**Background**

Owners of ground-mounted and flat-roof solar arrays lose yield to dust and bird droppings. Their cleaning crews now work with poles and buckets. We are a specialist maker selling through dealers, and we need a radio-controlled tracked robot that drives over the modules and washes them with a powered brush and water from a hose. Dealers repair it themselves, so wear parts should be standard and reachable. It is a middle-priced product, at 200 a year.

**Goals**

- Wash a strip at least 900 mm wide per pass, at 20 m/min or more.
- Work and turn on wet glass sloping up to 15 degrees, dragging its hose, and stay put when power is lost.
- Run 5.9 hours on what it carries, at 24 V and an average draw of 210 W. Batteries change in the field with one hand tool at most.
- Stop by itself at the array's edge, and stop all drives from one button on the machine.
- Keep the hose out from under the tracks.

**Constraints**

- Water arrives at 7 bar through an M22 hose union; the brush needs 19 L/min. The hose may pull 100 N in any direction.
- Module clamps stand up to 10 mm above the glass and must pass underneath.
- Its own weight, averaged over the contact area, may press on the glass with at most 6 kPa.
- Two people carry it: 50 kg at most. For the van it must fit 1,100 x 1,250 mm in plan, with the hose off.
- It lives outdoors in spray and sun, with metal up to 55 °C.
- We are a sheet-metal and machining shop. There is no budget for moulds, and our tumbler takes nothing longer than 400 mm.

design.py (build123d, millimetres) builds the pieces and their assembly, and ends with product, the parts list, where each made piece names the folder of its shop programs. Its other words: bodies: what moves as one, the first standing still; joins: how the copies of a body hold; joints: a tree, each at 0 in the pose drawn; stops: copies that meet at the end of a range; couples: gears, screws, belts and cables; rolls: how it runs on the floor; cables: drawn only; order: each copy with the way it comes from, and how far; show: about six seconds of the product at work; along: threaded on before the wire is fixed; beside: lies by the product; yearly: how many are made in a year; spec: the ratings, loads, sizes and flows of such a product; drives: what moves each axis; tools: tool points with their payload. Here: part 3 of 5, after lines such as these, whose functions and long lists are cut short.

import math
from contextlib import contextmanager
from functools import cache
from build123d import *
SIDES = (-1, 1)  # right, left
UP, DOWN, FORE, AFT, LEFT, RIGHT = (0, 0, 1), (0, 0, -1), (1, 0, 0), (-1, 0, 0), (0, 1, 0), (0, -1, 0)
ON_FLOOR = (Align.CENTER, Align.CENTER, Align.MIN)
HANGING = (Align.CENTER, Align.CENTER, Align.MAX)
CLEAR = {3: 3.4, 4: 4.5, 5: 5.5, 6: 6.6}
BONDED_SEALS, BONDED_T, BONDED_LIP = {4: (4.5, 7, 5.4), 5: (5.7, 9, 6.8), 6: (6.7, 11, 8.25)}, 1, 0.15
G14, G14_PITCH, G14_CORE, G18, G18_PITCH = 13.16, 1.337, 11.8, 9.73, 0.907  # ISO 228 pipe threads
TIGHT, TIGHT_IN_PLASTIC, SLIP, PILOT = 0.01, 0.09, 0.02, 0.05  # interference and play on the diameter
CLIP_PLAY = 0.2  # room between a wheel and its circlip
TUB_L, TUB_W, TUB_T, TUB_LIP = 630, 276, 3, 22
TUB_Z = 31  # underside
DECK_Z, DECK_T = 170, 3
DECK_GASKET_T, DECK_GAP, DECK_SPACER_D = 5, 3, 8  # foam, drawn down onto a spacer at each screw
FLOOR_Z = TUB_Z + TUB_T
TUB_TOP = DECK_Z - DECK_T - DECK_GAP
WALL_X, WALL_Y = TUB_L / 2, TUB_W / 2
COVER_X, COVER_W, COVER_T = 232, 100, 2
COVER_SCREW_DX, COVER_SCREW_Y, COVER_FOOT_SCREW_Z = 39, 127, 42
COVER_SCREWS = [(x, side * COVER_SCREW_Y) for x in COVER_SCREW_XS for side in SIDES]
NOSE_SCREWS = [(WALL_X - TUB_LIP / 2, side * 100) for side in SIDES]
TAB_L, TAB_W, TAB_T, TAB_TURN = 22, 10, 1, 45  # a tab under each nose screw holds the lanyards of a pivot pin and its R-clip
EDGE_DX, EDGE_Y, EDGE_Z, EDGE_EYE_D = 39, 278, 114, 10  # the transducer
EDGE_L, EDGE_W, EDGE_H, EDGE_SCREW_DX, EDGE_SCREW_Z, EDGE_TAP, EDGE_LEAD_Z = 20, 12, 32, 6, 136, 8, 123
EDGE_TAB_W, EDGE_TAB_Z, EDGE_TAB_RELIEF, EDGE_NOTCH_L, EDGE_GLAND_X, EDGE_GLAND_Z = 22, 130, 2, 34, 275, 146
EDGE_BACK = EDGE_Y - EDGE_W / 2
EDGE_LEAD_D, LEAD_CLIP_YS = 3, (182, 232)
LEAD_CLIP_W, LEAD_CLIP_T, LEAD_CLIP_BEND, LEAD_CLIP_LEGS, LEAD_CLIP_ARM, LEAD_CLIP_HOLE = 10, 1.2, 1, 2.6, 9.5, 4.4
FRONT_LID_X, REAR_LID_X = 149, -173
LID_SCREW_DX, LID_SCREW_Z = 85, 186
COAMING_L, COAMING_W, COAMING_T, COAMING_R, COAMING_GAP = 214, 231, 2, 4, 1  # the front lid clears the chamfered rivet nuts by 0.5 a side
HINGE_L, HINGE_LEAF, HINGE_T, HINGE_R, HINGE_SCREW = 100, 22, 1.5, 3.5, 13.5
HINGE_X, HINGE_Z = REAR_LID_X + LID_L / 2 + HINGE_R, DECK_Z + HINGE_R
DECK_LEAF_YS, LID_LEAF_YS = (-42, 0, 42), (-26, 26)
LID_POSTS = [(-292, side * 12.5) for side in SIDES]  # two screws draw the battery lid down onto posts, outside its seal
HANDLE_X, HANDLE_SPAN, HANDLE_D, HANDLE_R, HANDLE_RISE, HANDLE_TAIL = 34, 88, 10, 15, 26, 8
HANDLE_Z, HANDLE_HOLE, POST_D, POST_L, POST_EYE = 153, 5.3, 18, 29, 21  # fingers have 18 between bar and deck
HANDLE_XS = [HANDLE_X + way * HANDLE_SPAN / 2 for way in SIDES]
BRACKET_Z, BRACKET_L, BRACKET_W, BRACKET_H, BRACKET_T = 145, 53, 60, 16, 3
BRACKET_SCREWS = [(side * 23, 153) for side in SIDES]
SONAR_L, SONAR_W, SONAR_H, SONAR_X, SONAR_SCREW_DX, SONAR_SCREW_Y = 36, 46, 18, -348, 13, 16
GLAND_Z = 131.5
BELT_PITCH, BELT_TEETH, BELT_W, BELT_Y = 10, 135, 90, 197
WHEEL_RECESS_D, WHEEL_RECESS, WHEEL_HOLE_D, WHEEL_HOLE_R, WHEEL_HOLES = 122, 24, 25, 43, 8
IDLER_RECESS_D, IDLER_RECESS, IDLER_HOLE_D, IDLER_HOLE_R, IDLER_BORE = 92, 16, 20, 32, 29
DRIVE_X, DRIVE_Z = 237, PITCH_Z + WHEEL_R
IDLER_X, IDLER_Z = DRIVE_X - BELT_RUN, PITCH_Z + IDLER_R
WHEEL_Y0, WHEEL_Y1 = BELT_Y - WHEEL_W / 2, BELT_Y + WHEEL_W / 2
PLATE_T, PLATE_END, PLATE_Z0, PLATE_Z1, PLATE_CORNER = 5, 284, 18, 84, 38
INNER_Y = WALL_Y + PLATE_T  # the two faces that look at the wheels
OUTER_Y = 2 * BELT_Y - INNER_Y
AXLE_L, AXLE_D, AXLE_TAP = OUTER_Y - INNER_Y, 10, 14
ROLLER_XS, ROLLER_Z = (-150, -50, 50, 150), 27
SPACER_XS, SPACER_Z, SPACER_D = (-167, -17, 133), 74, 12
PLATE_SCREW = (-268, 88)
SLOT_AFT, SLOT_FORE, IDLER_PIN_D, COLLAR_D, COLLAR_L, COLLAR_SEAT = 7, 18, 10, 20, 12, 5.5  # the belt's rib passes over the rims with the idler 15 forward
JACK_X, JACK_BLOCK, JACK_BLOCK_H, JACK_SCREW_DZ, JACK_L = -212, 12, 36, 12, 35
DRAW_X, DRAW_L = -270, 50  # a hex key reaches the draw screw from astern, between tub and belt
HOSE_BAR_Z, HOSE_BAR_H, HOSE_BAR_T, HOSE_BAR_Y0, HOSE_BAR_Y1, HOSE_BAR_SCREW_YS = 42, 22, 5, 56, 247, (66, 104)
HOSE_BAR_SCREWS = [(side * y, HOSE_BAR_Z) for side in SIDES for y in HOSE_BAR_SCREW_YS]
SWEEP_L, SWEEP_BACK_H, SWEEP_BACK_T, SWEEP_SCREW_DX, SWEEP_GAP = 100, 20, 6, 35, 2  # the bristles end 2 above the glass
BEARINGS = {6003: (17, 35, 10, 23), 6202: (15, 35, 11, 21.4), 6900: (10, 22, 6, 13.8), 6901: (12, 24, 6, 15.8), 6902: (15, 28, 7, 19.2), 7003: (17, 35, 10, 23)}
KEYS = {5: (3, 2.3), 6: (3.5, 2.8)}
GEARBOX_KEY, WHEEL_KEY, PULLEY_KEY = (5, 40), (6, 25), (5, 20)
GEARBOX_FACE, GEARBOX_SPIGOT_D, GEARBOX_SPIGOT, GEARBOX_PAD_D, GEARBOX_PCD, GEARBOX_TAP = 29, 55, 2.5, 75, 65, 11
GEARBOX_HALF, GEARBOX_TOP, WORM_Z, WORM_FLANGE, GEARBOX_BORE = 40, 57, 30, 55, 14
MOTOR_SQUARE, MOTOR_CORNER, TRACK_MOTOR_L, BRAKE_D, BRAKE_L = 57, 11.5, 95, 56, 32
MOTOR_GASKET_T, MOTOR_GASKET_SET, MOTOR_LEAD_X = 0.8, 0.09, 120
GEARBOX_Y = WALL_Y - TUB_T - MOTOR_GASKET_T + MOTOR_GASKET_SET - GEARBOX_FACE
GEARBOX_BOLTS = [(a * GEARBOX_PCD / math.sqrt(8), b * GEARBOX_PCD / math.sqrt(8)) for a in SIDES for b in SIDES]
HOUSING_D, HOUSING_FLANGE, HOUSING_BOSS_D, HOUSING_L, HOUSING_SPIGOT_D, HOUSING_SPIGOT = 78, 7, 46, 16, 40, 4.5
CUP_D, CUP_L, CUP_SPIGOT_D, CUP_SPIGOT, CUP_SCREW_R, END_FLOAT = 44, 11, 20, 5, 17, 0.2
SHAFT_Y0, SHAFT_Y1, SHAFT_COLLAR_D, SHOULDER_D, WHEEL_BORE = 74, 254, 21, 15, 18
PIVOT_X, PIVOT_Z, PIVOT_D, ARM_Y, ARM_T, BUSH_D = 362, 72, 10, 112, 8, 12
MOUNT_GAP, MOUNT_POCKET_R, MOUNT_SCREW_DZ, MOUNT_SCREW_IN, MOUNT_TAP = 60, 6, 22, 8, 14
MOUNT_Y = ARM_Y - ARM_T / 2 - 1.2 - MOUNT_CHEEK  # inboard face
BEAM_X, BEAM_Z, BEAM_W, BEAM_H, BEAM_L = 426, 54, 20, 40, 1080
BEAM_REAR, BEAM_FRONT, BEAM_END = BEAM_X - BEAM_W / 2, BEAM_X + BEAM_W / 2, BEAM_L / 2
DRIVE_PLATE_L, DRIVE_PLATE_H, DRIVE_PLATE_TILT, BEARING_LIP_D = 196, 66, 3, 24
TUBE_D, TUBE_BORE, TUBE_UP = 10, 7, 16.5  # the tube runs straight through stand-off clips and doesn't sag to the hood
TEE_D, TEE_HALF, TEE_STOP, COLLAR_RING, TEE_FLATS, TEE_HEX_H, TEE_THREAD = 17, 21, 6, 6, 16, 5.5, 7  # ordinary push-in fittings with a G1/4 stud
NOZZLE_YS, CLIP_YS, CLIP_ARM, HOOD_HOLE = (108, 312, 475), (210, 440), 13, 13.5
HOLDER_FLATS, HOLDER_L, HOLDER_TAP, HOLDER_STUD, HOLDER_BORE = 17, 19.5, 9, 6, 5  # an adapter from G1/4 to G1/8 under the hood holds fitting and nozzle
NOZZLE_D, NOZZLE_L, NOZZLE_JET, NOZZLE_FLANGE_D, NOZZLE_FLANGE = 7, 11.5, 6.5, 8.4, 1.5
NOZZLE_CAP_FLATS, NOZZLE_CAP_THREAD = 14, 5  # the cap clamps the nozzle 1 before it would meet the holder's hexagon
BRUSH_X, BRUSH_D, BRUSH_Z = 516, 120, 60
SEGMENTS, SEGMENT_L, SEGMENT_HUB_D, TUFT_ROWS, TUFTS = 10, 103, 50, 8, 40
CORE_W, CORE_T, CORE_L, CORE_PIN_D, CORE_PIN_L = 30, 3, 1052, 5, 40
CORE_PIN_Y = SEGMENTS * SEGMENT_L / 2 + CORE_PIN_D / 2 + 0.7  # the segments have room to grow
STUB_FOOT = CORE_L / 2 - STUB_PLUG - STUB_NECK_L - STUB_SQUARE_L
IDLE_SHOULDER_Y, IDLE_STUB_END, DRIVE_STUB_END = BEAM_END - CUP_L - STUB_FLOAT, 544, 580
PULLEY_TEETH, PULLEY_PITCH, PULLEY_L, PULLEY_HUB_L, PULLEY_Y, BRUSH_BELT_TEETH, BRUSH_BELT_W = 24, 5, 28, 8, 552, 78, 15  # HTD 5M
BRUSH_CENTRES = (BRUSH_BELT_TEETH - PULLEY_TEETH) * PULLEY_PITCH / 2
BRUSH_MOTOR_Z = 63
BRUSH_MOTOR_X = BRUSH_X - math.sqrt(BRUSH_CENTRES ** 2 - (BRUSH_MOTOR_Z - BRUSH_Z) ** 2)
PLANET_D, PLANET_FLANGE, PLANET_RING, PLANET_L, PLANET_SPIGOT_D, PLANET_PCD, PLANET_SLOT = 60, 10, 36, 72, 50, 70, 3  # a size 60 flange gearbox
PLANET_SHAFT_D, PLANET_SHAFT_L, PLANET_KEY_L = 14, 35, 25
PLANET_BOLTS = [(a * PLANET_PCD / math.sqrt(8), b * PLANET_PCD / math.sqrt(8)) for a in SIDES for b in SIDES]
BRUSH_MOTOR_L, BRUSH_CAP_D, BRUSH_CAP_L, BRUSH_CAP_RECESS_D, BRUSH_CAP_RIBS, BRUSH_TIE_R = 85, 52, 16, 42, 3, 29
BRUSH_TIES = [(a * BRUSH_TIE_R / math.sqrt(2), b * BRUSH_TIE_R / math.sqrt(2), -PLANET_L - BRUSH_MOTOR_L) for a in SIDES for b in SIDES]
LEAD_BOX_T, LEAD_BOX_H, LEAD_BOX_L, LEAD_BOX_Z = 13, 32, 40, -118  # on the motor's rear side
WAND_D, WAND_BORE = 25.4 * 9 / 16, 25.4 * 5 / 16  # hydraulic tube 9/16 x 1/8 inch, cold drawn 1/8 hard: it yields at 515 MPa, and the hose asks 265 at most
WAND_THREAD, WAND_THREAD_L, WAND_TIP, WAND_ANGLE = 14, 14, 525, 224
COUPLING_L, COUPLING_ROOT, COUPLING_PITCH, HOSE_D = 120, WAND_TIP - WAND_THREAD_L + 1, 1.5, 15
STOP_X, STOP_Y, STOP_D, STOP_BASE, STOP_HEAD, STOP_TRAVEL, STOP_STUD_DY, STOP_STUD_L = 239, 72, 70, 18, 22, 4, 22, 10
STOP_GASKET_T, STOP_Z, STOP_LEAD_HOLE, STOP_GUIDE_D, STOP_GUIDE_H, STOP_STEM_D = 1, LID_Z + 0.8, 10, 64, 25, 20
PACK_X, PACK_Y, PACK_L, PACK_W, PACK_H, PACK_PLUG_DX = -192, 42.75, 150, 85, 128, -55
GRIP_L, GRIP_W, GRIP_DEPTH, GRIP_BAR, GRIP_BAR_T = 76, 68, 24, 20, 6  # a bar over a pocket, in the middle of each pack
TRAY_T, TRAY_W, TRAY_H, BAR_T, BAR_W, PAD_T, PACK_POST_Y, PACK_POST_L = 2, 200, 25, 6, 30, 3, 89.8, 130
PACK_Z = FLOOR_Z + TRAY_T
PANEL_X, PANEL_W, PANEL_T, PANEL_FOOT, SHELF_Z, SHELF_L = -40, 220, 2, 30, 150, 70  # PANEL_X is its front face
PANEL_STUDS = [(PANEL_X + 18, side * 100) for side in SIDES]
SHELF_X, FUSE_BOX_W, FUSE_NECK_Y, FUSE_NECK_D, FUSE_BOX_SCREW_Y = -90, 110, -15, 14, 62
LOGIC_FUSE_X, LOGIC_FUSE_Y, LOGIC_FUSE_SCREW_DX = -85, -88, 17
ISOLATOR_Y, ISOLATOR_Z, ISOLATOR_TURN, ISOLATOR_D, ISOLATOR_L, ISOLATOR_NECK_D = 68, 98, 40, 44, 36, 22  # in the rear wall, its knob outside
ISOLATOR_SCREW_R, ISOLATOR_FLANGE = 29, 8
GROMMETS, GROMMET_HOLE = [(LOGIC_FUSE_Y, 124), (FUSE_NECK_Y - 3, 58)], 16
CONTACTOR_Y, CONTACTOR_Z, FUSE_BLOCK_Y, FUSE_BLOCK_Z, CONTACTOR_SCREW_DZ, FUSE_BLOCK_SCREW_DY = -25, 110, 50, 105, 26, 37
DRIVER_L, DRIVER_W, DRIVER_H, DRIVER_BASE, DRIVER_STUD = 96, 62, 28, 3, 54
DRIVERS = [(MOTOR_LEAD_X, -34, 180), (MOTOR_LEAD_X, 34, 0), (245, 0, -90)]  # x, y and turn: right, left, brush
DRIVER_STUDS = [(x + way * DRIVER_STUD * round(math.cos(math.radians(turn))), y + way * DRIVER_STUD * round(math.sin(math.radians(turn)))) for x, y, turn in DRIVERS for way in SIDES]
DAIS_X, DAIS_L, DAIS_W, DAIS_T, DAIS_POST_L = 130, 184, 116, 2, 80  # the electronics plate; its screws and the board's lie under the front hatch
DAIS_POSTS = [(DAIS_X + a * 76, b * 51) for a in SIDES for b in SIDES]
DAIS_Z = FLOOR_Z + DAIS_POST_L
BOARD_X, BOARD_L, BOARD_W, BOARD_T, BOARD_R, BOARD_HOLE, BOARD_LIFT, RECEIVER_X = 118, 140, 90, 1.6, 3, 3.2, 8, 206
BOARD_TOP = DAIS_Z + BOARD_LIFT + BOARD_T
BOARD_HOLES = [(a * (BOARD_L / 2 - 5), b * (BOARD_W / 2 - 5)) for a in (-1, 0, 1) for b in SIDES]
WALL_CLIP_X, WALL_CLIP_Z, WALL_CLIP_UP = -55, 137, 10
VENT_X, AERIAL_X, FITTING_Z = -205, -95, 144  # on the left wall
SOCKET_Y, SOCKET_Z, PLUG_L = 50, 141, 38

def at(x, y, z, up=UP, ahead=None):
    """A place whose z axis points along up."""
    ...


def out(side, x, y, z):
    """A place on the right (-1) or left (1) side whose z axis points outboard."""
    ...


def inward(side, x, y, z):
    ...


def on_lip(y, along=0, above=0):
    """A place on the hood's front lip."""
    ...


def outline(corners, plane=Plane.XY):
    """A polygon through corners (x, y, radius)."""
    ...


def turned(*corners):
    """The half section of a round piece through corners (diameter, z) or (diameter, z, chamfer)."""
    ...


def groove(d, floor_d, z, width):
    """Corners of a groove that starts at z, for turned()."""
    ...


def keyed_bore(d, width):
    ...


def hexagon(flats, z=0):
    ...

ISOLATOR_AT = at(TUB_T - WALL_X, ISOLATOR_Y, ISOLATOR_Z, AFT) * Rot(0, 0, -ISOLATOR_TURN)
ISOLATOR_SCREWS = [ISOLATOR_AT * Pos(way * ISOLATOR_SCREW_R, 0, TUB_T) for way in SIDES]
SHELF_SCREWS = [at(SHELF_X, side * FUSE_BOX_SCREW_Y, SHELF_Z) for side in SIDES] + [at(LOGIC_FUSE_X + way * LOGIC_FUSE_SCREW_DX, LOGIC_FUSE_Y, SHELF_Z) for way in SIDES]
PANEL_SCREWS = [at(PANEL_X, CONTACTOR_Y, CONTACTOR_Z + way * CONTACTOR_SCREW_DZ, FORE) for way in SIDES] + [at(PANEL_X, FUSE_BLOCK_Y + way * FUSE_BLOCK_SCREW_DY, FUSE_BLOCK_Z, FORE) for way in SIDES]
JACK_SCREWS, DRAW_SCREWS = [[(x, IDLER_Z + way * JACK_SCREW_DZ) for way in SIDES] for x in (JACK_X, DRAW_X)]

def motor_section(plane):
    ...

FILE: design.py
def make_hollow_shaft():
    with BuildPart() as shaft:
        Cylinder(12.5, 2 * (GEARBOX_FACE + GEARBOX_SPIGOT))
        Cylinder(24, 16)  # the worm wheel, its teeth left out
        extrude(keyed_bore(GEARBOX_BORE, 5), GEARBOX_HALF, both=True, mode=Mode.SUBTRACT)
    return shaft.part


def make_track_motor():
    with BuildPart() as motor:
        extrude(motor_section(Plane((-WORM_FLANGE, 0, WORM_Z), x_dir=LEFT, z_dir=AFT)), TRACK_MOTOR_L)
        with Locations((MOTOR_LEAD_X - DRIVE_X, 0, WORM_Z - MOTOR_SQUARE / 2)):  # lead outlet
            Cylinder(6, 2, align=HANGING)
    return motor.part


def make_track_brake():
    with BuildPart() as brake:
        with Locations(at(-WORM_FLANGE - TRACK_MOTOR_L, 0, WORM_Z, AFT)):
            Cylinder(BRAKE_D / 2, BRAKE_L, align=ON_FLOOR)
        chamfer(brake.edges().sort_by(Axis.X)[0], 2)
    return brake.part


def make_planet_flange():
    """The gear motor's face lies on z = 0, its shaft points to +z."""
    with BuildPart() as flange:
        with BuildSketch():
            RectangleRounded(PLANET_D, PLANET_D, 4)
            with Locations(*PLANET_BOLTS):
                Circle(CLEAR[5] / 2, mode=Mode.SUBTRACT)
        extrude(amount=-PLANET_FLANGE)
        Cylinder(PLANET_SPIGOT_D / 2, 3, align=ON_FLOOR)
        Hole(PLANET_SHAFT_D / 2 + 0.05)
    return flange.part


def make_planet_gearbox():
    with BuildPart() as box:
        with Locations((0, 0, -PLANET_FLANGE)):
            Cylinder(PLANET_D / 2 - 0.5, PLANET_RING, align=HANGING)
            Hole(9.2, 10.1)
    return box.part


def make_brush_motor():
    with BuildPart() as motor:
        extrude(motor_section(Plane.XY.offset(-PLANET_FLANGE - PLANET_RING)), PLANET_FLANGE + PLANET_RING - PLANET_L - BRUSH_MOTOR_L)
        with Locations((0, 0, -PLANET_L - 0.5)):  # the seam between adapter and motor
            Box(MOTOR_SQUARE, MOTOR_SQUARE, 1, mode=Mode.SUBTRACT)
            Cylinder(MOTOR_SQUARE / 2 - 1.5, 1)
        with Locations((0, 0, -PLANET_L - BRUSH_MOTOR_L)):
            Cylinder(BRUSH_CAP_D / 2, BRUSH_CAP_L, align=HANGING)
        fillet(motor.edges().sort_by(Axis.Z)[0], 3)
        with BuildSketch(Plane.XY.offset(-PLANET_L - BRUSH_MOTOR_L - BRUSH_CAP_L)):  # the cap's ribbed recess
            Circle(BRUSH_CAP_RECESS_D / 2)
            with GridLocations(BRUSH_CAP_RECESS_D / (BRUSH_CAP_RIBS + 2), 0, BRUSH_CAP_RIBS, 1):
                SlotOverall(0.6 * BRUSH_CAP_RECESS_D, 3, rotation=90, mode=Mode.SUBTRACT)
        extrude(amount=1.5, mode=Mode.SUBTRACT)
        with Locations(*BRUSH_TIES):
            Hole(3 / 2, 9)
        with BuildSketch(Plane.YZ.offset(-MOTOR_SQUARE / 2)):  # terminal box
            with Locations((0, LEAD_BOX_Z)):
                RectangleRounded(LEAD_BOX_H, LEAD_BOX_L, 3)
        extrude(amount=-LEAD_BOX_T)
    return motor.part


def make_planet_shaft():
    with BuildPart() as shaft:
        revolve(turned((0, -20), (18, -20), (18, -PLANET_FLANGE - 0.1), (PLANET_SHAFT_D, -PLANET_FLANGE - 0.1), (PLANET_SHAFT_D, PLANET_SHAFT_L, 0.5), (0, PLANET_SHAFT_L)), Axis.Z)
        with BuildSketch(Plane.YZ):  # the key that it comes with
            with Locations((0, PLANET_SHAFT_L - 2.5 - PLANET_KEY_L / 2)):
                SlotOverall(PLANET_KEY_L, 5, rotation=90)
        extrude(amount=PLANET_SHAFT_D / 2 + 5 - KEYS[5][0])
    return shaft.part


PULLEY_R = PULLEY_TEETH * PULLEY_PITCH / (2 * math.pi)
PULLEY_LAND, PULLEY_HUB_D = 0.57, 28


def make_pulley():
    """HTD 5M, flanged, with a keyway and a set screw that bears on the shaft."""
    tips = 2 * (PULLEY_R - PULLEY_LAND)
    with BuildPart() as pulley:
        revolve(turned((0, 0), (PULLEY_HUB_D, 0), (PULLEY_HUB_D, PULLEY_HUB_L), (tips + 5, PULLEY_HUB_L), *groove(tips + 5, tips, PULLEY_HUB_L + 1.5, BRUSH_BELT_W + 2), (tips + 5, PULLEY_L), (0, PULLEY_L)), Axis.Z)
        with BuildSketch(Plane.XY.offset(PULLEY_HUB_L + 1.5)):
            with PolarLocations(tips / 2, PULLEY_TEETH):
                SlotOverall(4.4, 3.2)
        extrude(amount=BRUSH_BELT_W + 2, mode=Mode.SUBTRACT)
        extrude(keyed_bore(PLANET_SHAFT_D, PULLEY_KEY[0]), PULLEY_L, mode=Mode.SUBTRACT)
        with Locations(at(-PULLEY_HUB_D / 2, 0, PULLEY_HUB_L / 2, AFT)):
            Hole(4 / 2, PULLEY_HUB_D / 2)
    return pulley.part


def make_set_screw():  # ISO 4026 M4 x 8
    with BuildPart() as screw:
        revolve(turned((0, -8), (4, -8, 0.6), (4, 0), (0, 0)), Axis.Z)
        extrude(hexagon(2), -2.5, mode=Mode.SUBTRACT)
    return screw.part


def make_brush_belt():
    """HTD 5M, about the motor's pulley."""
    land, wrap, run = PULLEY_R - PULLEY_LAND, PULLEY_TEETH // 2, (BRUSH_BELT_TEETH - PULLEY_TEETH) // 2
    phase = math.asin((BRUSH_MOTOR_Z - BRUSH_Z) / BRUSH_CENTRES)
    teeth = [(x + way * land * math.sin(a), land * math.cos(a)) for x, way in ((0, -1), (BRUSH_CENTRES, 1)) for k in range(wrap + 1) for a in [math.pi * k / wrap - way * phase]]
    teeth += [(k * PULLEY_PITCH - side * land * phase, side * land) for k in range(1, run) for side in SIDES]
    with BuildPart() as belt:
        with BuildSketch():
            with Locations((BRUSH_CENTRES / 2, 0)):
                SlotCenterToCenter(BRUSH_CENTRES, 2 * (PULLEY_R + 1.2))
                SlotCenterToCenter(BRUSH_CENTRES, 2 * land, mode=Mode.SUBTRACT)
            with Locations(*teeth):
                Circle(1.5)
        extrude(amount=BRUSH_BELT_W / 2, both=True)
    return belt.part


# ---------------------------------------------------------------- bought parts: water

TEE_PORTS = {"nozzle": (LEFT, RIGHT), "end": (RIGHT,), "feed": (LEFT, RIGHT, AFT)}


def make_tee(kind):
    """A push-in fitting for 10 mm tube. All but the feed tee stand on a hexagon, with a G1/4 stud that passes through the hood into a nozzle holder."""
    with BuildPart() as tee:
        with Locations(*[at(0, 0, TUBE_UP, way) for way in TEE_PORTS[kind]]):
            Cylinder(TEE_D / 2, TEE_HALF, align=ON_FLOOR)
        with Locations((0, 0, TUBE_UP)):
            Sphere(TEE_D / 2 + 0.5)
        if kind != "feed":
            revolve(turned((0, -TEE_THREAD), (G14, -TEE_THREAD, 0.8), (G14, 0), (TEE_FLATS - 1, 0), (TEE_FLATS - 1, TUBE_UP), (0, TUBE_UP)), Axis.Z)
            extrude(hexagon(TEE_FLATS), TEE_HEX_H)
            with Locations((0, 0, TUBE_UP)):
                Cylinder(TUBE_BORE / 2, TUBE_UP + TEE_THREAD, align=HANGING, mode=Mode.SUBTRACT)
        with Locations((0, 0, TUBE_UP)):
            Box(TUBE_BORE + 0.5, TUBE_BORE + 0.5, TUBE_BORE + 0.5, mode=Mode.SUBTRACT)
        for way in TEE_PORTS[kind]:
            with Locations(at(0, 0, TUBE_UP, way)):
                Cylinder(TUBE_BORE / 2, TEE_HALF, align=ON_FLOOR, mode=Mode.SUBTRACT)
            with Locations(at(0, 0, TUBE_UP, way) * Pos(0, 0, TEE_STOP)):
                Cylinder(TUBE_D / 2, TEE_HALF, align=ON_FLOOR, mode=Mode.SUBTRACT)
    return tee.part


def make_tee_collars(kind):
    with BuildPart() as collars:
        with Locations(*[at(0, 0, TUBE_UP, way) * Pos(0, 0, TEE_HALF) for way in TEE_PORTS[kind]]):
            Cylinder(TEE_D / 2 + 0.5, COLLAR_RING, align=ON_FLOOR)
            Hole(TUBE_D / 2, COLLAR_RING)
    return collars.part


def make_nozzle_holder():
    """An adapter, G1/4 inside and G1/8 outside (ISO 228). Its face at z = 0 clamps the hood against a fitting's hexagon."""
    body = HOLDER_L - HOLDER_STUD
    with BuildPart() as holder:
        extrude(hexagon(HOLDER_FLATS), body)
        revolve(turned((0, body), (G18, body), (G18, HOLDER_L, 0.5), (0, HOLDER_L)), Axis.Z)
        Hole(G14 / 2, HOLDER_TAP)
        Hole(HOLDER_BORE / 2)
    return holder.part


def make_nozzle():
    """Its flange lies on the end of its holder's stud, at z = 0. The jet along +z strikes a ramp that spreads it toward +x, onto the glass ahead of the brush."""
    with BuildPart() as nozzle:
        Cylinder(NOZZLE_FLANGE_D / 2, NOZZLE_FLANGE, align=ON_FLOOR)
        Cylinder(NOZZLE_D / 2, NOZZLE_L, align=ON_FLOOR)
        Hole(2, NOZZLE_JET - 2)
        Hole(0.9, NOZZLE_JET + 1)
        extrude(outline([(-1.2, NOZZLE_JET, 0), (6, NOZZLE_JET, 0), (6, NOZZLE_JET + 4, 0), (-1.2, NOZZLE_JET + 2, 0)], Plane.XZ), 6, both=True, mode=Mode.SUBTRACT)
    return nozzle.part


def make_nozzle_cap():
    """A G1/8 cap nut. The nozzle is aimed while it is slack; tightened, it clamps the nozzle's flange to the holder."""
    with BuildPart() as cap:
        extrude(hexagon(NOZZLE_CAP_FLATS, -NOZZLE_CAP_THREAD), NOZZLE_CAP_THREAD + 2 * NOZZLE_FLANGE)
        Hole(NOZZLE_D / 2 + 0.1)
        with Locations((0, 0, NOZZLE_FLANGE)):
            Cylinder(G18 / 2, NOZZLE_CAP_THREAD + NOZZLE_FLANGE, align=HANGING, mode=Mode.SUBTRACT)
    return cap.part


def make_spray_tube(span):
    with BuildPart() as tube:
        Cylinder(TUBE_D / 2, span - 2 * TEE_STOP)
        Hole(TUBE_BORE / 2)
    return tube.part


def make_outlet_fitting():
    """Push-in, G1/4 to 10 mm tube."""
    with BuildPart() as fitting:
        revolve(turned((0, -7), (G14, -7, 0.8), (G14, 0), (16.8, 0), (16.8, 21, 0.6), (14, 21), (14, 24), (0, 24)), Axis.Z)
        extrude(hexagon(17), 5.5)
        Hole(7.5 / 2)
        with Locations((0, 0, 24)):
            Hole(TUBE_D / 2 + 0.1, 21)
    return fitting.part


def make_hose_coupling():
    """Screwed onto the wand at z = 0: body, M22 union nut, hexagon and the hose's ferrule."""
    with BuildPart() as coupling:
        revolve(turned((0, 0), (22, 0, 2), (22, 6), (28, 6, 1.5), *groove(28, 25, 20, 3), (28, 42, 2), (18, 42), (18, 50), (15, 76), (16, 76), (16, COUPLING_L, 0.5), (0, COUPLING_L)), Axis.Z)
        extrude(hexagon(21, 51), 22)
        Hole(WAND_THREAD / 2, WAND_THREAD_L - 1)
        Hole(WAND_BORE / 2)
    return coupling.part


# ---------------------------------------------------------------- bought parts: electrics

def make_panel_part(*corners):
    """A round unit that a nut holds in a wall; z = 0 is the face that seats."""
    with BuildPart() as unit:
        revolve(turned(*corners), Axis.Z)
    return unit.part


def make_edge_sensor():
    """Its transducer lies on z = 0 and looks down. Its back, with two M3 inserts and the lead, faces -y."""
    with BuildPart() as sensor:
        with BuildSketch():
            RectangleRounded(EDGE_L, EDGE_W, 1.5)
        extrude(amount=EDGE_H)
        Hole(EDGE_EYE_D / 2, 0.5)
        with Locations(*[at(*spot, RIGHT) for spot in EDGE_INSERTS]):
            Hole(3 / 2, EDGE_TAP)
    return sensor.part


EDGE_INSERTS = [(way * EDGE_SCREW_DX, -EDGE_W / 2, EDGE_SCREW_Z - EDGE_Z) for way in SIDES]


def make_vent():
    return make_panel_part((0, -10), (12, -10, 0.8), (12, 0), (17, 0), (17, 7, 1.5), (0, 7))


def make_aerial():
    return make_panel_part((0, -11), (6, -11, 0.5), (6, 0), (11, 0), (11, 8), (9, 10), (8, 34, 2), (0, 34))


def make_gland():
    with BuildPart() as gland:
        revolve(turned((0, -10), (12, -10, 0.8), (12, 5.5), (16.7, 5.5), (16.7, 17), (12, 22), (0, 22)), Axis.Z)
        extrude(hexagon(15), 3.5)
        Hole(2)
    return gland.part


def make_head_socket():
    return make_panel_part((0, -15), (16, -15), (16, -10), (20, -10), (20, 0), (26, 0), (26, 2), (18, 2), (18, 10), (14, 10), (14, 3), (0, 3))


def make_head_plug():
    return make_panel_part((0, 4), (13.8, 4), (13.8, 10), (18, 10), (18, 2.5), (23, 2.5, 0.5), (23, 13, 0.5), (18, 13), (18, 28), (21, 28), (21, PLUG_L, 1), (0, PLUG_L))


def make_stop_base():
    """The stop button's stem is captive in it; latch, contacts and lamp are left out."""
    shoulder, chamber_d, roof = STOP_BASE - STOP_TRAVEL - 0.5, STOP_STEM_D + 8.2, STOP_GUIDE_H - 3
    chamber = [(STOP_STEM_D + 0.2, STOP_GUIDE_H), (STOP_STEM_D + 0.2, roof), (chamber_d, roof), (chamber_d, roof - 3 - STOP_TRAVEL), (0, roof - 3 - STOP_TRAVEL)]
    with BuildPart() as base:
        revolve(turned((0, 0), (STOP_D - 2, 0), (STOP_D, shoulder), (STOP_GUIDE_D, shoulder), (STOP_GUIDE_D, STOP_GUIDE_H), *chamber), Axis.Z)
        with GridLocations(0, 2 * STOP_STUD_DY, 1, 2):
            Cylinder(4 / 2, STOP_STUD_L, align=HANGING)  # M4 studs
    return base.part


def make_stop_gasket():
    with BuildPart() as gasket:
        Cylinder(STOP_D / 2 - 1, STOP_GASKET_T, align=ON_FLOOR)
        Hole(STOP_LEAD_HOLE / 2)
        with GridLocations(0, 2 * STOP_STUD_DY, 1, 2):
            Hole(4 / 2)
    return gasket.part


def make_stop_button():
    """The red head, struck from above with the palm. It is lit from within and so serves as the beacon too."""
    under, roof, top = STOP_GUIDE_H + STOP_TRAVEL + 0.5, STOP_GUIDE_H - 3, STOP_BASE + STOP_HEAD
    stem = [(0, roof - 3), (STOP_STEM_D + 8, roof - 3), (STOP_STEM_D + 8, roof), (STOP_STEM_D, roof), (STOP_STEM_D, under)]
    with BuildPart() as button:
        revolve(turned(*stem, (STOP_GUIDE_D + 0.6, under), (STOP_GUIDE_D + 0.6, STOP_BASE), (STOP_D, STOP_BASE), (STOP_D, top), (0, top)), Axis.Z)
        fillet(button.edges().sort_by(Axis.Z)[-1], 3)
    return button.part


def make_sonar():
    """Hangs under z = 0 and looks down through two transducers."""
    with BuildPart() as sonar:
        with BuildSketch():
            RectangleRounded(SONAR_L, SONAR_W, 4)
        extrude(amount=-SONAR_H)
        with Locations(*[(0, side * 11, -SONAR_H) for side in SIDES]):
            Hole(8, 2)
        with Locations(*[(-SONAR_SCREW_DX, side * SONAR_SCREW_Y) for side in SIDES]):
            Hole(3 / 2, 8)
    return sonar.part


def make_battery_pack():
    with BuildPart() as pack:
        with BuildSketch():
            RectangleRounded(PACK_L, PACK_W, 6)
        extrude(amount=PACK_H)
        chamfer(pack.edges().group_by(Axis.Z)[-1], 2)
        with Locations((0, 0, PACK_H)):  # carrying bar, over the centre of gravity
            Box(GRIP_L, GRIP_W, GRIP_DEPTH, align=HANGING, mode=Mode.SUBTRACT)
            Box(GRIP_BAR, GRIP_W, GRIP_BAR_T, align=HANGING)
        with Locations((PACK_PLUG_DX, 0, PACK_H)):
            Box(8, 16, 16, mode=Mode.SUBTRACT)
    return pack.part


def make_battery_plug():
    """XT60, angled toward +x."""
    with BuildPart() as plug:
        Box(8 + 2 * TIGHT, 16 + 2 * TIGHT, 8, align=HANGING)
        with Locations((4, 0, 0)):
            Box(22, 18, 14, align=ON_FLOOR)
        chamfer(plug.edges().group_by(Axis.Z)[-1], 1.5)
    return plug.part


def flanged_unit(length, width, height, screw, base):
    """A box on a base with a screw hole at each end, along x."""
    with BuildPart() as unit:
        with BuildSketch():
            RectangleRounded(2 * screw + 10, width, 3)
            with GridLocations(2 * screw, 0, 2, 1):
                Circle(CLEAR[4] / 2, mode=Mode.SUBTRACT)
        extrude(amount=base)
        with BuildSketch(Plane.XY.offset(base)):
            RectangleRounded(length, width, 2)
        extrude(amount=height - base)
    return unit.part


def make_motor_driver():
    with BuildPart() as driver:
        add(flanged_unit(DRIVER_L, DRIVER_W, DRIVER_H, DRIVER_STUD, DRIVER_BASE))
        with Locations((0, 0, DRIVER_H)):  # cooling fins
            with GridLocations(0, 7, 1, 8):
                Box(DRIVER_L, 4, 10, mode=Mode.SUBTRACT)
    return driver.part


def make_driver_terminals():
    with BuildPart() as strip:
        with Locations((0, DRIVER_W / 2 + 5, 14)):
            Box(80, 10, 16)
            with Locations((0, 0, 8)):
                with GridLocations(6.4, 0, 12, 1):
                    Hole(1.8, 1)
    return strip.part


def make_contactor():
    return flanged_unit(40, 36, 40, CONTACTOR_SCREW_DZ, 2)

def make_fuse_block():
    with BuildPart() as block:
        add(flanged_unit(62, 50, 26, FUSE_BLOCK_SCREW_DY, 2))
        with Locations((0, 10, 26)):  # three blade fuses
            with GridLocations(18, 0, 3, 1):
                Box(5, 19, 6, align=ON_FLOOR)
    return block.part


def make_main_fuse():
    with BuildPart() as box:
        add(flanged_unit(FUSE_BOX_W, 28, 24, FUSE_BOX_SCREW_Y, 2))
        with Locations((FUSE_NECK_Y, 0)):
            Cylinder(FUSE_NECK_D / 2, 8, align=HANGING)
    return box.part


def make_logic_fuse():
    with BuildPart() as holder:
        add(flanged_unit(22, 20, 15, LOGIC_FUSE_SCREW_DX, 2))
        Cylinder(FUSE_NECK_D / 2, 8, align=HANGING)
        with Locations((0, 0, 15)):  # the blade fuse
            Box(19, 5, 6, align=ON_FLOOR)
    return holder.part


def make_isolator():
    """Its flange lies on z = 0, against the inside of the wall."""
    with BuildPart() as switch:
        Cylinder(ISOLATOR_D / 2, ISOLATOR_L, align=HANGING)
        with BuildSketch():
            SlotCenterToCenter(2 * ISOLATOR_SCREW_R, 14)
            with GridLocations(2 * ISOLATOR_SCREW_R, 0, 2, 1):
                Circle(4 / 2, mode=Mode.SUBTRACT)
        extrude(amount=-ISOLATOR_FLANGE)
        Cylinder(ISOLATOR_NECK_D / 2, 10, align=ON_FLOOR)
        Hole(4.05, 10)
        with Locations((0, 0, -7)):
            Cylinder(8.05, 3.1, align=HANGING, mode=Mode.SUBTRACT)
    return switch.part


def make_isolator_key():
    with BuildPart() as key:
        Cylinder(4, 20)
        with Locations((0, 0, -7.05)):
            Cylinder(8, 3, align=HANGING)
        with Locations((0, 0, 10)):
            Cylinder(8, 6, align=ON_FLOOR)
            Box(19, 5, 24, align=ON_FLOOR)
        fillet(key.edges().filter_by(Axis.Y).group_by(Axis.Z)[-1], 4)
    return key.part


def make_receiver():
    with BuildPart() as receiver:
        Box(26, 47, 15, align=ON_FLOOR)
        chamfer(receiver.edges().group_by(Axis.Z)[-1], 1.5)
    return receiver.part


GIMBALS, GIMBAL_D, TRANSMITTER_H, SCREEN_AT, SCREEN_L, SCREEN_W = [(side * 47, 32) for side in SIDES], 56, 42, (0, -38), 88, 48


def make_transmitter():
    half = [(80, -80, 18), (90, 62, 22), (30, 80, 30)]
    with BuildPart() as case:
        extrude(outline(half + [(-x, y, r) for x, y, r in half[::-1]]), TRANSMITTER_H)
        fillet(case.edges().group_by(Axis.Z)[-1], 6)
        with Locations((0, 0, TRANSMITTER_H)):
            with Locations(*GIMBALS):
                Hole(GIMBAL_D / 2, 4)
            with Locations(SCREEN_AT):
                Box(SCREEN_L, SCREEN_W, 4, mode=Mode.SUBTRACT)
            with Locations((-62, -50), (62, -50)):  # power keys
                Cylinder(7, 2)
            with Locations((0, 14)):  # strap eye
                Box(5, 10, 12)
        with Locations(*[at(x, 64, TRANSMITTER_H - 14, (0, 0.94, 0.34)) for x in (-56, -36, 36, 56)]):  # toggle switches
            Cylinder(2.5, 28, align=ON_FLOOR)
    return case.part


def make_transmitter_sticks():
    with BuildPart() as sticks:
        with Locations(*[(x, y, TRANSMITTER_H - 4) for x, y in GIMBALS]):
            add(make_panel_part((0, 0), (GIMBAL_D, 0), (GIMBAL_D, 5), (GIMBAL_D - 8, 5), (30, 1.5), (18, 8), (4, 9), (4, 20), (9, 20), (9, 32, 1), (0, 32)))
    return sticks.part


def make_transmitter_screen():
    with BuildPart() as screen:
        with Locations((*SCREEN_AT, TRANSMITTER_H - 2)):
            Box(SCREEN_L, SCREEN_W, 1.5, align=ON_FLOOR)
    return screen.part


# ---------------------------------------------------------------- where each copy sits, in the order of assembly

# Screws in tapped holes are set with a medium thread locker, which also seals those that enter the tub by a clinch nut, and the two draw screws have a nylon patch.
# Water threads have thread sealant; bearing housing, inner plate and motor gasket are bedded in flange sealant round the shaft; whatever a panel nut holds
# in an outer wall, and the isolator, comes with its sealing washer; epoxy fills the corners of the brush core round each stub. None of these is drawn
PLACES, BODIES, JOINS, BENCHES = {}, {"frame": []}, [], [[]]
OUT_OF_TUB = (0, 0, 220)


def copy_of(piece, place, body="frame"):
    PLACES.setdefault(piece, []).append(place)
    name = f"{piece}-{len(PLACES[piece])}"
    BODIES.setdefault(body, []).append(name)
    return name


def put(names, *moves):
    """One step of the order. The moves lead from the place outward."""
    BENCHES[-1].append({"put": list(names), "path": [[round(v, 3) for v in move] for move in moves]} if moves else {"put": list(names)})


def along(place, travel):
    return tuple(place.z_axis.direction * travel)


def fit(piece, place, *moves, body="frame", **joined):
    """Fits one copy. A move that is a number runs along the copy's own z axis; press="Tub-1" and the like name a join."""
    name = copy_of(piece, place, body)
    put([name], *[move if isinstance(move, tuple) else along(place, move) for move in moves])
    JOINS.extend([name, other, kind] for kind, others in joined.items() for other in ([others] if isinstance(others, str) else others))
    return name


def fit_all(piece, places, *moves, **words):
    return [fit(piece, place, *moves, **words) for place in places]


def screws(d, length, places, body="frame", head="Button", then=()):
    return fit_all(f"{head} screw M{d}x{length}", places, length + 2, *then, body=body)


def sealed_screws(d, length, places, head="Button", then=()):
    """Screws with a bonded seal under the head."""
    for place in places:
        put([copy_of(f"Seal {part} M{d}", place) for part in ("ring", "lip")], along(place, 5), *then)
    return screws(d, length, [place * Pos(0, 0, BONDED_T) for place in places], head=head, then=then)


def lock_nuts(d, places, body="frame", then=()):
    return fit_all(f"Lock nut M{d}", places, 12, *then, body=body)


def clinch_nuts(d, places, sheet, body="frame", then=()):
    return fit_all(f"Clinch nut M{d}", places, 5, *then, body=body, press=sheet)


def from_under_lip(x, y):
    """The rest of the way out of the tub for what sits under its lips, at x, y."""
    return (-0.08 * x, -0.25 * y, 0), OUT_OF_TUB


def bearing(size, place, travel, inner_body, outer_body):
    rings = copy_of(f"Inner ring {size}", place, inner_body), copy_of(f"Outer ring {size}", place, outer_body)
    put(rings, along(place, travel))
    return rings


def key(size, shaft_d, x, y, z, shaft, body):
    return fit("Key {}x{}".format(*size), at(x + shaft_d / 2 - KEYS[size[0]][0], y, z, FORE), 8, body=body, press=shaft)


def flat(side, y, t, x=0, z=0):
    """A place for a plate whose x and y are the product's x and z, from y to y + t off the middle plane."""
    return at(x, side * (y + t / 2) + t / 2, z, RIGHT)


@contextmanager
def aside(group, *moves):
    """What is fitted inside is built on a bench of its own, and then goes in as one."""
    BENCHES.append([])
    yield
    steps = BENCHES.pop()
    BENCHES[-1].append({"group": group, "steps": steps})
    put(["@" + group], *moves)


def build_tub():
    tub, inside, rear = fit("Tub", Pos()), WALL_Y - TUB_T, TUB_T - WALL_X
    front_wall = fit("Front wall", Pos(WALL_X, 0, 0), (40, 0, 0), weld=tub)
    rear_wall = fit("Rear wall", Location((-WALL_X, 0, 0), 180), (-40, 0, 0), weld=tub)
    for sheet, spots in ((tub, COVER_SCREWS), (front_wall, NOSE_SCREWS)):
        for x, y in spots:
            clinch_nuts(5, [at(x, y, TUB_TOP - TUB_T, DOWN)], sheet, then=from_under_lip(x, y))
    clinch_nuts(4, [at(rear, y, z, FORE) for y, z in BRACKET_SCREWS + HOSE_BAR_SCREWS], rear_wall, then=from_under_lip(rear, 0))
    fit_all("Stud M4", [Pos(x, y, TUB_Z) for x, y in DRIVER_STUDS + DAIS_POSTS + PANEL_STUDS], -15, press=tub)
    fit_all("Stud M5", [Pos(PACK_X, side * PACK_POST_Y, TUB_Z) for side in SIDES], -15, press=tub)
    for side in SIDES:
        way_out = from_under_lip(0, side * inside)
        clinch_nuts(5, [inward(side, x, inside, HANDLE_Z) for x in HANDLE_XS], tub, then=way_out)
        fit("Head mount", out(side, PIVOT_X, MOUNT_Y, PIVOT_Z), (60, 0, 0))
        sealed_screws(6, 16, [at(WALL_X - TUB_T, side * (MOUNT_Y + MOUNT_SCREW_IN), PIVOT_Z + way * MOUNT_SCREW_DZ, AFT) for way in SIDES], "Flange", from_under_lip(WALL_X, side * inside))
        with aside(f"handle {side + 1}", (0, side * 40, 0)):
            fit("Handle", Pos(HANDLE_X, side * (WALL_Y + POST_EYE), HANDLE_Z))
            fit_all("Handle post", [out(side, x, WALL_Y, HANDLE_Z) for x in HANDLE_XS], (0, 0, -25))
        screws(5, 35, [out(side, x, WALL_Y + POST_L, HANDLE_Z) for x in HANDLE_XS])
        fit("Clip", at(WALL_CLIP_X, side * inside, WALL_CLIP_Z - CLIP_ARM, (0, -side, 0), DOWN), 30)
        sealed_screws(4, 16, [out(side, WALL_CLIP_X, WALL_Y, WALL_CLIP_Z)])
        lock_nuts(4, [inward(side, WALL_CLIP_X, inside - WALL_CLIP_UP + TUBE_D / 2, WALL_CLIP_Z)], then=way_out)
    put([copy_of("Isolator", ISOLATOR_AT), copy_of("Isolator key", ISOLATOR_AT, "key")], (60, 0, 0), OUT_OF_TUB)
    screws(4, 10, ISOLATOR_SCREWS)
    for piece, nut, x in (("Vent", "Panel nut M12", VENT_X), ("Aerial", "Panel nut M6", AERIAL_X)):
        fit(piece, out(1, x, WALL_Y, FITTING_Z), 40)
        fit(nut, inward(1, x, inside, FITTING_Z), 40)
    fit("Head socket", at(WALL_X, SOCKET_Y, SOCKET_Z, FORE), 20)
    fit("Panel nut M20", at(WALL_X - TUB_T, SOCKET_Y, SOCKET_Z, AFT), 20)
    fit("Gland", at(rear, 0, GLAND_Z, FORE), 35, OUT_OF_TUB)
    fit("Panel nut M12", at(-WALL_X, 0, GLAND_Z, AFT), 20)
    fit("Sensor bracket", Pos(-WALL_X, 0, BRACKET_Z), (-30, 0, 0))
    screws(4, 10, [at(-WALL_X - BRACKET_T, y, z, AFT) for y, z in BRACKET_SCREWS])
    fit("Sonar", Pos(SONAR_X, 0, BRACKET_Z - BRACKET_T), -50)
    screws(3, 10, [Pos(SONAR_X - SONAR_SCREW_DX, side * SONAR_SCREW_Y, BRACKET_Z) for side in SIDES])
    for side in SIDES:
        fit("Hose bar", at(-WALL_X, 0, HOSE_BAR_Z, AFT, (0, side, 0)), 20)
        screws(4, 12, [at(-WALL_X - HOSE_BAR_T, side * y, HOSE_BAR_Z, AFT) for y in HOSE_BAR_SCREW_YS])
        fit("Strip brush", at(-WALL_X - HOSE_BAR_T, side * BELT_Y, HOSE_BAR_Z, AFT), 20)
        screws(4, 10, [at(-WALL_X - HOSE_BAR_T - SWEEP_BACK_T, side * BELT_Y + way * SWEEP_SCREW_DX, HOSE_BAR_Z, AFT) for way in SIDES])


def build_running_wheel(side, piece, size, body, x, z, recess=0):
    """A roller or idler with its two bearings."""
    width = BEARINGS[size][2]
    wheel = fit(piece, out(side, x, WHEEL_Y0, z), body=body)
    for y, way in ((WHEEL_Y0 + recess, -1), (WHEEL_Y1 - recess - width, 1)):
        JOINS.append([bearing(size, out(side, x, y, z), way * (recess + width + 2), "frame", body)[1], wheel, "press"])


def build_jack(side, y):
    """A block on the outer plate, with the screw that pushes the idler's axle aft."""
    fit("Jack block", out(side, JACK_X, y, IDLER_Z), 15)
    screws(4, 16, [out(side, x, y + JACK_BLOCK, z) for x, z in JACK_SCREWS])
    line = lambda x: at(x, side * (y + JACK_BLOCK / 2), IDLER_Z, FORE)
    fit("Nut M5", line(JACK_X + JACK_BLOCK / 2), 10)
    screws(5, JACK_L, [line(IDLER_X + COLLAR_D / 2 + JACK_L)], head="Hexagon")


def build_track(side, hand):
    drive, outboard = f"{hand} drive", lambda travel: (0, side * travel, 0)
    on_axis, way_out = lambda y: out(side, DRIVE_X, y, DRIVE_Z), from_under_lip(0, side * WALL_Y)
    with aside(f"{hand} track frame", outboard(60)):
        fit("Inner plate", flat(side, WALL_Y, PLATE_T))
        fit("Draw block", out(side, DRAW_X, INNER_Y, IDLER_Z), 15)
        screws(4, 16, [out(side, x, INNER_Y + JACK_BLOCK, z) for x, z in DRAW_SCREWS])
        for k, x in enumerate(ROLLER_XS, 1):
            with aside(f"{hand} roller unit {k}", outboard(30)):
                build_running_wheel(side, "Roller", 6900, f"{hand} roller {k}", x, ROLLER_Z)
                axle = fit("Roller axle", out(side, x, INNER_Y, ROLLER_Z), AXLE_L)
                fit("Circlip 10", inward(side, x, WHEEL_Y0 - CLIP_PLAY, ROLLER_Z), 20, snap=axle)
                fit("Circlip 10", out(side, x, WHEEL_Y1 + CLIP_PLAY, ROLLER_Z), 20, snap=axle)
            screws(6, 16, [inward(side, x, WALL_Y, ROLLER_Z)])
    for x in SPACER_XS:
        fit("Plate spacer", out(side, x, INNER_Y, SPACER_Z), 30)
        sealed_screws(6, 16, [inward(side, x, WALL_Y - TUB_T, SPACER_Z)], "Flange", way_out)
    sealed_screws(5, 10, [inward(side, PLATE_SCREW[0], WALL_Y - TUB_T, PLATE_SCREW[1])], then=way_out)

    gear_motor = Pos(DRIVE_X, side * GEARBOX_Y, DRIVE_Z)
    with aside(f"{hand} gear motor", outboard(-4), (0, 0, 15), outboard(-26), OUT_OF_TUB):
        put([*[copy_of(piece, gear_motor) for piece in ("Worm gearbox", "Track motor", "Track brake")], copy_of("Hollow shaft", on_axis(GEARBOX_Y), drive)])
        fit("Motor gasket", on_axis(GEARBOX_Y + GEARBOX_FACE - MOTOR_GASKET_SET / 2), 10)
    # The bearing is pressed onto the shaft by its inner ring, then into the housing by its outer ring; the seal follows, over a cone and before the keys
    with aside(f"{hand} shaft unit", outboard(90)):
        shaft = fit("Drive shaft", on_axis(0), body=drive)
        inner, outer = bearing(6003, on_axis(INNER_Y + HOUSING_L - BEARINGS[6003][2]), -90, drive, "frame")
        JOINS.append([inner, shaft, "press"])
        housing = fit("Bearing housing", on_axis(INNER_Y), -90, press=outer)
        fit("Shaft seal", on_axis(INNER_Y - HOUSING_SPIGOT), -80, press=housing)
        key(GEARBOX_KEY, GEARBOX_BORE, DRIVE_X, side * GEARBOX_Y, DRIVE_Z, shaft, drive)
        key(WHEEL_KEY, WHEEL_BORE, DRIVE_X, side * BELT_Y, DRIVE_Z, shaft, drive)
    sealed_screws(6, 25, [out(side, DRIVE_X + x, INNER_Y + HOUSING_FLANGE, DRIVE_Z + z) for x, z in GEARBOX_BOLTS], "Flange")
    fit("Drive wheel", on_axis(WHEEL_Y0), 100, body=drive)
    fit("Circlip 18", on_axis(WHEEL_Y1 - WHEEL_RECESS + 2 * CLIP_PLAY), 50, body=drive, snap=shaft)
    JOINS.append([bearing(6901, on_axis(OUTER_Y - CUP_L - END_FLOAT), 20, drive, "frame")[0], shaft, "press"])

    with aside(f"{hand} idler unit", outboard(110)):
        build_running_wheel(side, "Idler", 6202, f"{hand} idler", IDLER_X, IDLER_Z, IDLER_RECESS)
        axle = fit("Idler axle", out(side, IDLER_X, INNER_Y, IDLER_Z), -AXLE_L)
        fit("Circlip 15", out(side, IDLER_X, WHEEL_Y1 - IDLER_RECESS + 2 * CLIP_PLAY, IDLER_Z), 40, snap=axle)
    screws(5, DRAW_L, [at(DRAW_X - JACK_BLOCK / 2, side * (INNER_Y + JACK_BLOCK / 2), IDLER_Z, AFT)])
    # The belt is set cold to 300 N a strand. Wheels and plates are all aluminium, so 30 K more add under 700 N.
    loop = at(DRIVE_X, side * BELT_Y, DRIVE_Z, RIGHT)
    BENCHES[-1].append({"put": [copy_of("Track belt", loop), copy_of("Track tread", loop)], "in_place": "wound"})

    outside = OUTER_Y + PLATE_T
    with aside(f"{hand} outer frame", outboard(30)):
        fit("Outer plate", flat(side, OUTER_Y, PLATE_T))
        fit("Bearing cup", on_axis(OUTER_Y), -10)
        screws(5, 12, [out(side, DRIVE_X - CUP_SCREW_R, outside, DRIVE_Z)])
    screws(6, 16, [out(side, x, outside, z) for xs, z in ((ROLLER_XS, ROLLER_Z), (SPACER_XS, SPACER_Z)) for x in xs], head="Flange")
    fit("Axle collar", out(side, IDLER_X, outside, IDLER_Z), 15)
    screws(6, 20, [out(side, IDLER_X, outside + COLLAR_SEAT, IDLER_Z)], head="Cap")
    build_jack(side, outside)


def build_electrics():
    for side in SIDES:
        for x in (-EDGE_GLAND_X, EDGE_GLAND_X):
            fit("Gland", inward(side, x, WALL_Y - TUB_T, EDGE_GLAND_Z), 35, OUT_OF_TUB)
            fit("Panel nut M12", out(side, x, WALL_Y, EDGE_GLAND_Z), 8, (0, 0, 60))
    for x, y, turn in DRIVERS:
        put([copy_of(piece, Location((x, y, FLOOR_Z), turn)) for piece in ("Motor driver", "Driver terminals")], (0, 0, 12), ((MOTOR_LEAD_X - x) / 20 - 2, 0, 0), OUT_OF_TUB)
    lock_nuts(4, [Pos(x, y, FLOOR_Z + DRIVER_BASE) for x, y in DRIVER_STUDS])
    with aside("switch gear", OUT_OF_TUB):
        panel = fit("Switch panel", Pos())
        clinch_nuts(4, [place * Pos(0, 0, -PANEL_T) * Rot(180, 0, 0) for place in SHELF_SCREWS + PANEL_SCREWS], panel)
        fit_all("Grommet", [at(PANEL_X, y, z, FORE) for y, z in GROMMETS], 10, snap=panel)
        fit("Main fuse", at(SHELF_X, 0, SHELF_Z, UP, LEFT), 15)
        fit("Logic fuse", Pos(LOGIC_FUSE_X, LOGIC_FUSE_Y, SHELF_Z), 15)
        fit("Contactor", at(PANEL_X, CONTACTOR_Y, CONTACTOR_Z, FORE, UP), 15)
        fit("Fuse block", at(PANEL_X, FUSE_BLOCK_Y, FUSE_BLOCK_Z, FORE), 15)
        screws(4, 8, [place * Pos(0, 0, 2) for place in SHELF_SCREWS + PANEL_SCREWS])
    lock_nuts(4, [Pos(x, y, FLOOR_Z + PANEL_T) for x, y in PANEL_STUDS])
    fit_all("Plate post", [Pos(x, y, FLOOR_Z) for x, y in DAIS_POSTS], OUT_OF_TUB)
    with aside("controller", OUT_OF_TUB):
        plate = fit("Electronics plate", Pos(DAIS_X, 0, DAIS_Z))
        fit_all("Board standoff", [Pos(BOARD_X + x, y, DAIS_Z) for x, y in BOARD_HOLES], -10, press=plate)
        fit("Controller board", Pos(BOARD_X, 0, DAIS_Z + BOARD_LIFT), 20)
        screws(3, 8, [Pos(BOARD_X + x, y, BOARD_TOP) for x, y in BOARD_HOLES])
        fit("Receiver", Pos(RECEIVER_X, 0, DAIS_Z + DAIS_T), 20, glue=plate)
    screws(4, 8, [Pos(x, y, DAIS_Z + DAIS_T) for x, y in DAIS_POSTS])
    fit("Battery tray", Pos(PACK_X, 0, FLOOR_Z), 15, (-2, 0, 0), OUT_OF_TUB)
    fit_all("Battery post", [Pos(PACK_X, side * PACK_POST_Y, PACK_Z) for side in SIDES], OUT_OF_TUB)


LANYARD_TABS = [Location((x, y, DECK_Z), side * TAB_TURN) for side, (x, y) in zip(SIDES, NOSE_SCREWS)]


def build_deck():
    fit("Deck gasket", Pos(0, 0, TUB_TOP - (DECK_GASKET_T - DECK_GAP) / 2), 40)
    fit_all("Deck spacer", [Pos(x, y, TUB_TOP) for x, y in COVER_SCREWS + NOSE_SCREWS], 10)
    with aside("deck weldment", (0, 0, 60)):
        deck = fit("Deck", Pos(0, 0, DECK_Z - DECK_T))
        front = fit("Front coaming", Pos(FRONT_LID_X, 0, DECK_Z), 30, weld=deck)
        fit("Rear coaming", Pos(REAR_LID_X, 0, DECK_Z), 30, weld=deck)
        clinch_nuts(4, [at(HINGE_X + HINGE_SCREW, y, DECK_Z - DECK_T, DOWN) for y in DECK_LEAF_YS], deck)
        fit_all("Rivet nut", [out(side, FRONT_LID_X + way * LID_SCREW_DX, COAMING_W / 2, LID_SCREW_Z) for side in SIDES for way in SIDES], 15, crimp=front)
        fit_all("Stud M4", [Pos(x, y, DECK_Z - DECK_T) for x, y in LID_POSTS], -15, press=deck)
        fit_all("Lid post", [Pos(x, y, DECK_Z) for x, y in LID_POSTS], 15)
    fit_all("Lanyard tab", LANYARD_TABS, 10)
    screws(5, 16, [Pos(x, y, DECK_Z + TAB_T) for x, y in NOSE_SCREWS])
    for side in SIDES:
        for end in SIDES:
            xs, edge_x = [end * COVER_X + way * COVER_SCREW_DX for way in SIDES], end * (COVER_X + EDGE_DX)
            with aside(f"cover {side + 1}{end + 1}", (0, 0, 150)):
                cover = fit("Corner cover" if side == end else "Mirrored cover", Location((end * COVER_X, 0, 0), 90 - 90 * side))
                clinch_nuts(5, [inward(side, x, OUTER_Y - COVER_T, COVER_FOOT_SCREW_Z) for x in xs], cover)
                clips = [at(edge_x, side * y, DECK_Z, DOWN, (-end, 0, 0)) for y in LEAD_CLIP_YS]
                fit_all("Cover stud", [clip * Pos(LEAD_CLIP_ARM, 0, -COVER_T) for clip in clips], -15, press=cover)
                fit("Edge sensor", Location((edge_x, side * EDGE_Y, EDGE_Z), 90 - 90 * side), (0, side * 20, 0))
                screws(3, 8, [inward(side, edge_x + way * EDGE_SCREW_DX, EDGE_BACK - COVER_T, EDGE_SCREW_Z) for way in SIDES])
                fit_all("Lead clip", clips, 12)
                lock_nuts(4, [clip * Pos(LEAD_CLIP_ARM, 0, LEAD_CLIP_LEGS) for clip in clips])
            screws(5, 16, [Pos(x, side * COVER_SCREW_Y, DECK_Z + COVER_T) for x in xs])
            screws(5, 10, [out(side, x, OUTER_Y + PLATE_T, COVER_FOOT_SCREW_Z) for x in xs])


def angle_at(x, y, way_x, way_y):
    """An angle bracket with its heel at x, y and its legs along the given ways."""
    return at(x, y, BEAM_Z, (0, 0, way_x * way_y), (way_x, 0, 0))


def build_spray_line():
    spans = list(zip((0, *NOZZLE_YS), NOZZLE_YS))
    tee = lambda kind, place, *moves: put(names := [copy_of(f"{kind} {part}", place, "head") for part in ("fitting", "collars")], *moves) or names[0]
    feed = tee("Feed", on_lip(0))
    for side in SIDES:
        last, push = feed, (0, side * 25, 0)
        for (y0, y1), length, kind in zip(spans, ("Short", "Long", "End"), ("Nozzle", "Nozzle", "End")):
            tube = fit(f"{length} spray tube", on_lip(side * (y0 + y1) / 2, 0, TUBE_UP) * Rot(90, 0, 0), push, body="head", press=last)
            fit_all("Tube clip", [on_lip(side * y) for y in CLIP_YS if y0 < y < y1], (0, side * 120, 0), body="head")
            last = tee(kind, on_lip(side * y1) * Rot(0, 0, 90 - 90 * side), push)
            JOINS.append([tube, last, "press"])


def build_brush():
    core = fit("Brush core", at(BRUSH_X, 0, BRUSH_Z, RIGHT), body="brush")
    for k in range(SEGMENTS):
        fit("Brush segment", at(BRUSH_X, (SEGMENTS / 2 - k) * SEGMENT_L, BRUSH_Z, RIGHT), (SEGMENTS - k) * SEGMENT_L + 20, body="brush")
    for side, piece, size, shoulder in zip(SIDES, ("Idle stub", "Drive stub"), (6901, 6902), (IDLE_SHOULDER_Y, BEAM_END)):
        stub = fit(piece, out(side, BRUSH_X, 0, BRUSH_Z), CORE_L / 2 - STUB_FOOT + 5, body="brush", press=core)
        fit("Spring pin", at(BRUSH_X, side * CORE_PIN_Y, BRUSH_Z, FORE), CORE_PIN_L, body="brush", press=core)
        JOINS.append([bearing(size, out(side, BRUSH_X, shoulder, BRUSH_Z), 45, "brush", "head")[0], stub, "press"])


BRUSH_MOTOR_AT = out(1, BRUSH_MOTOR_X, BEAM_END, BRUSH_MOTOR_Z) * Rot(0, 0, -DRIVE_PLATE_TILT)
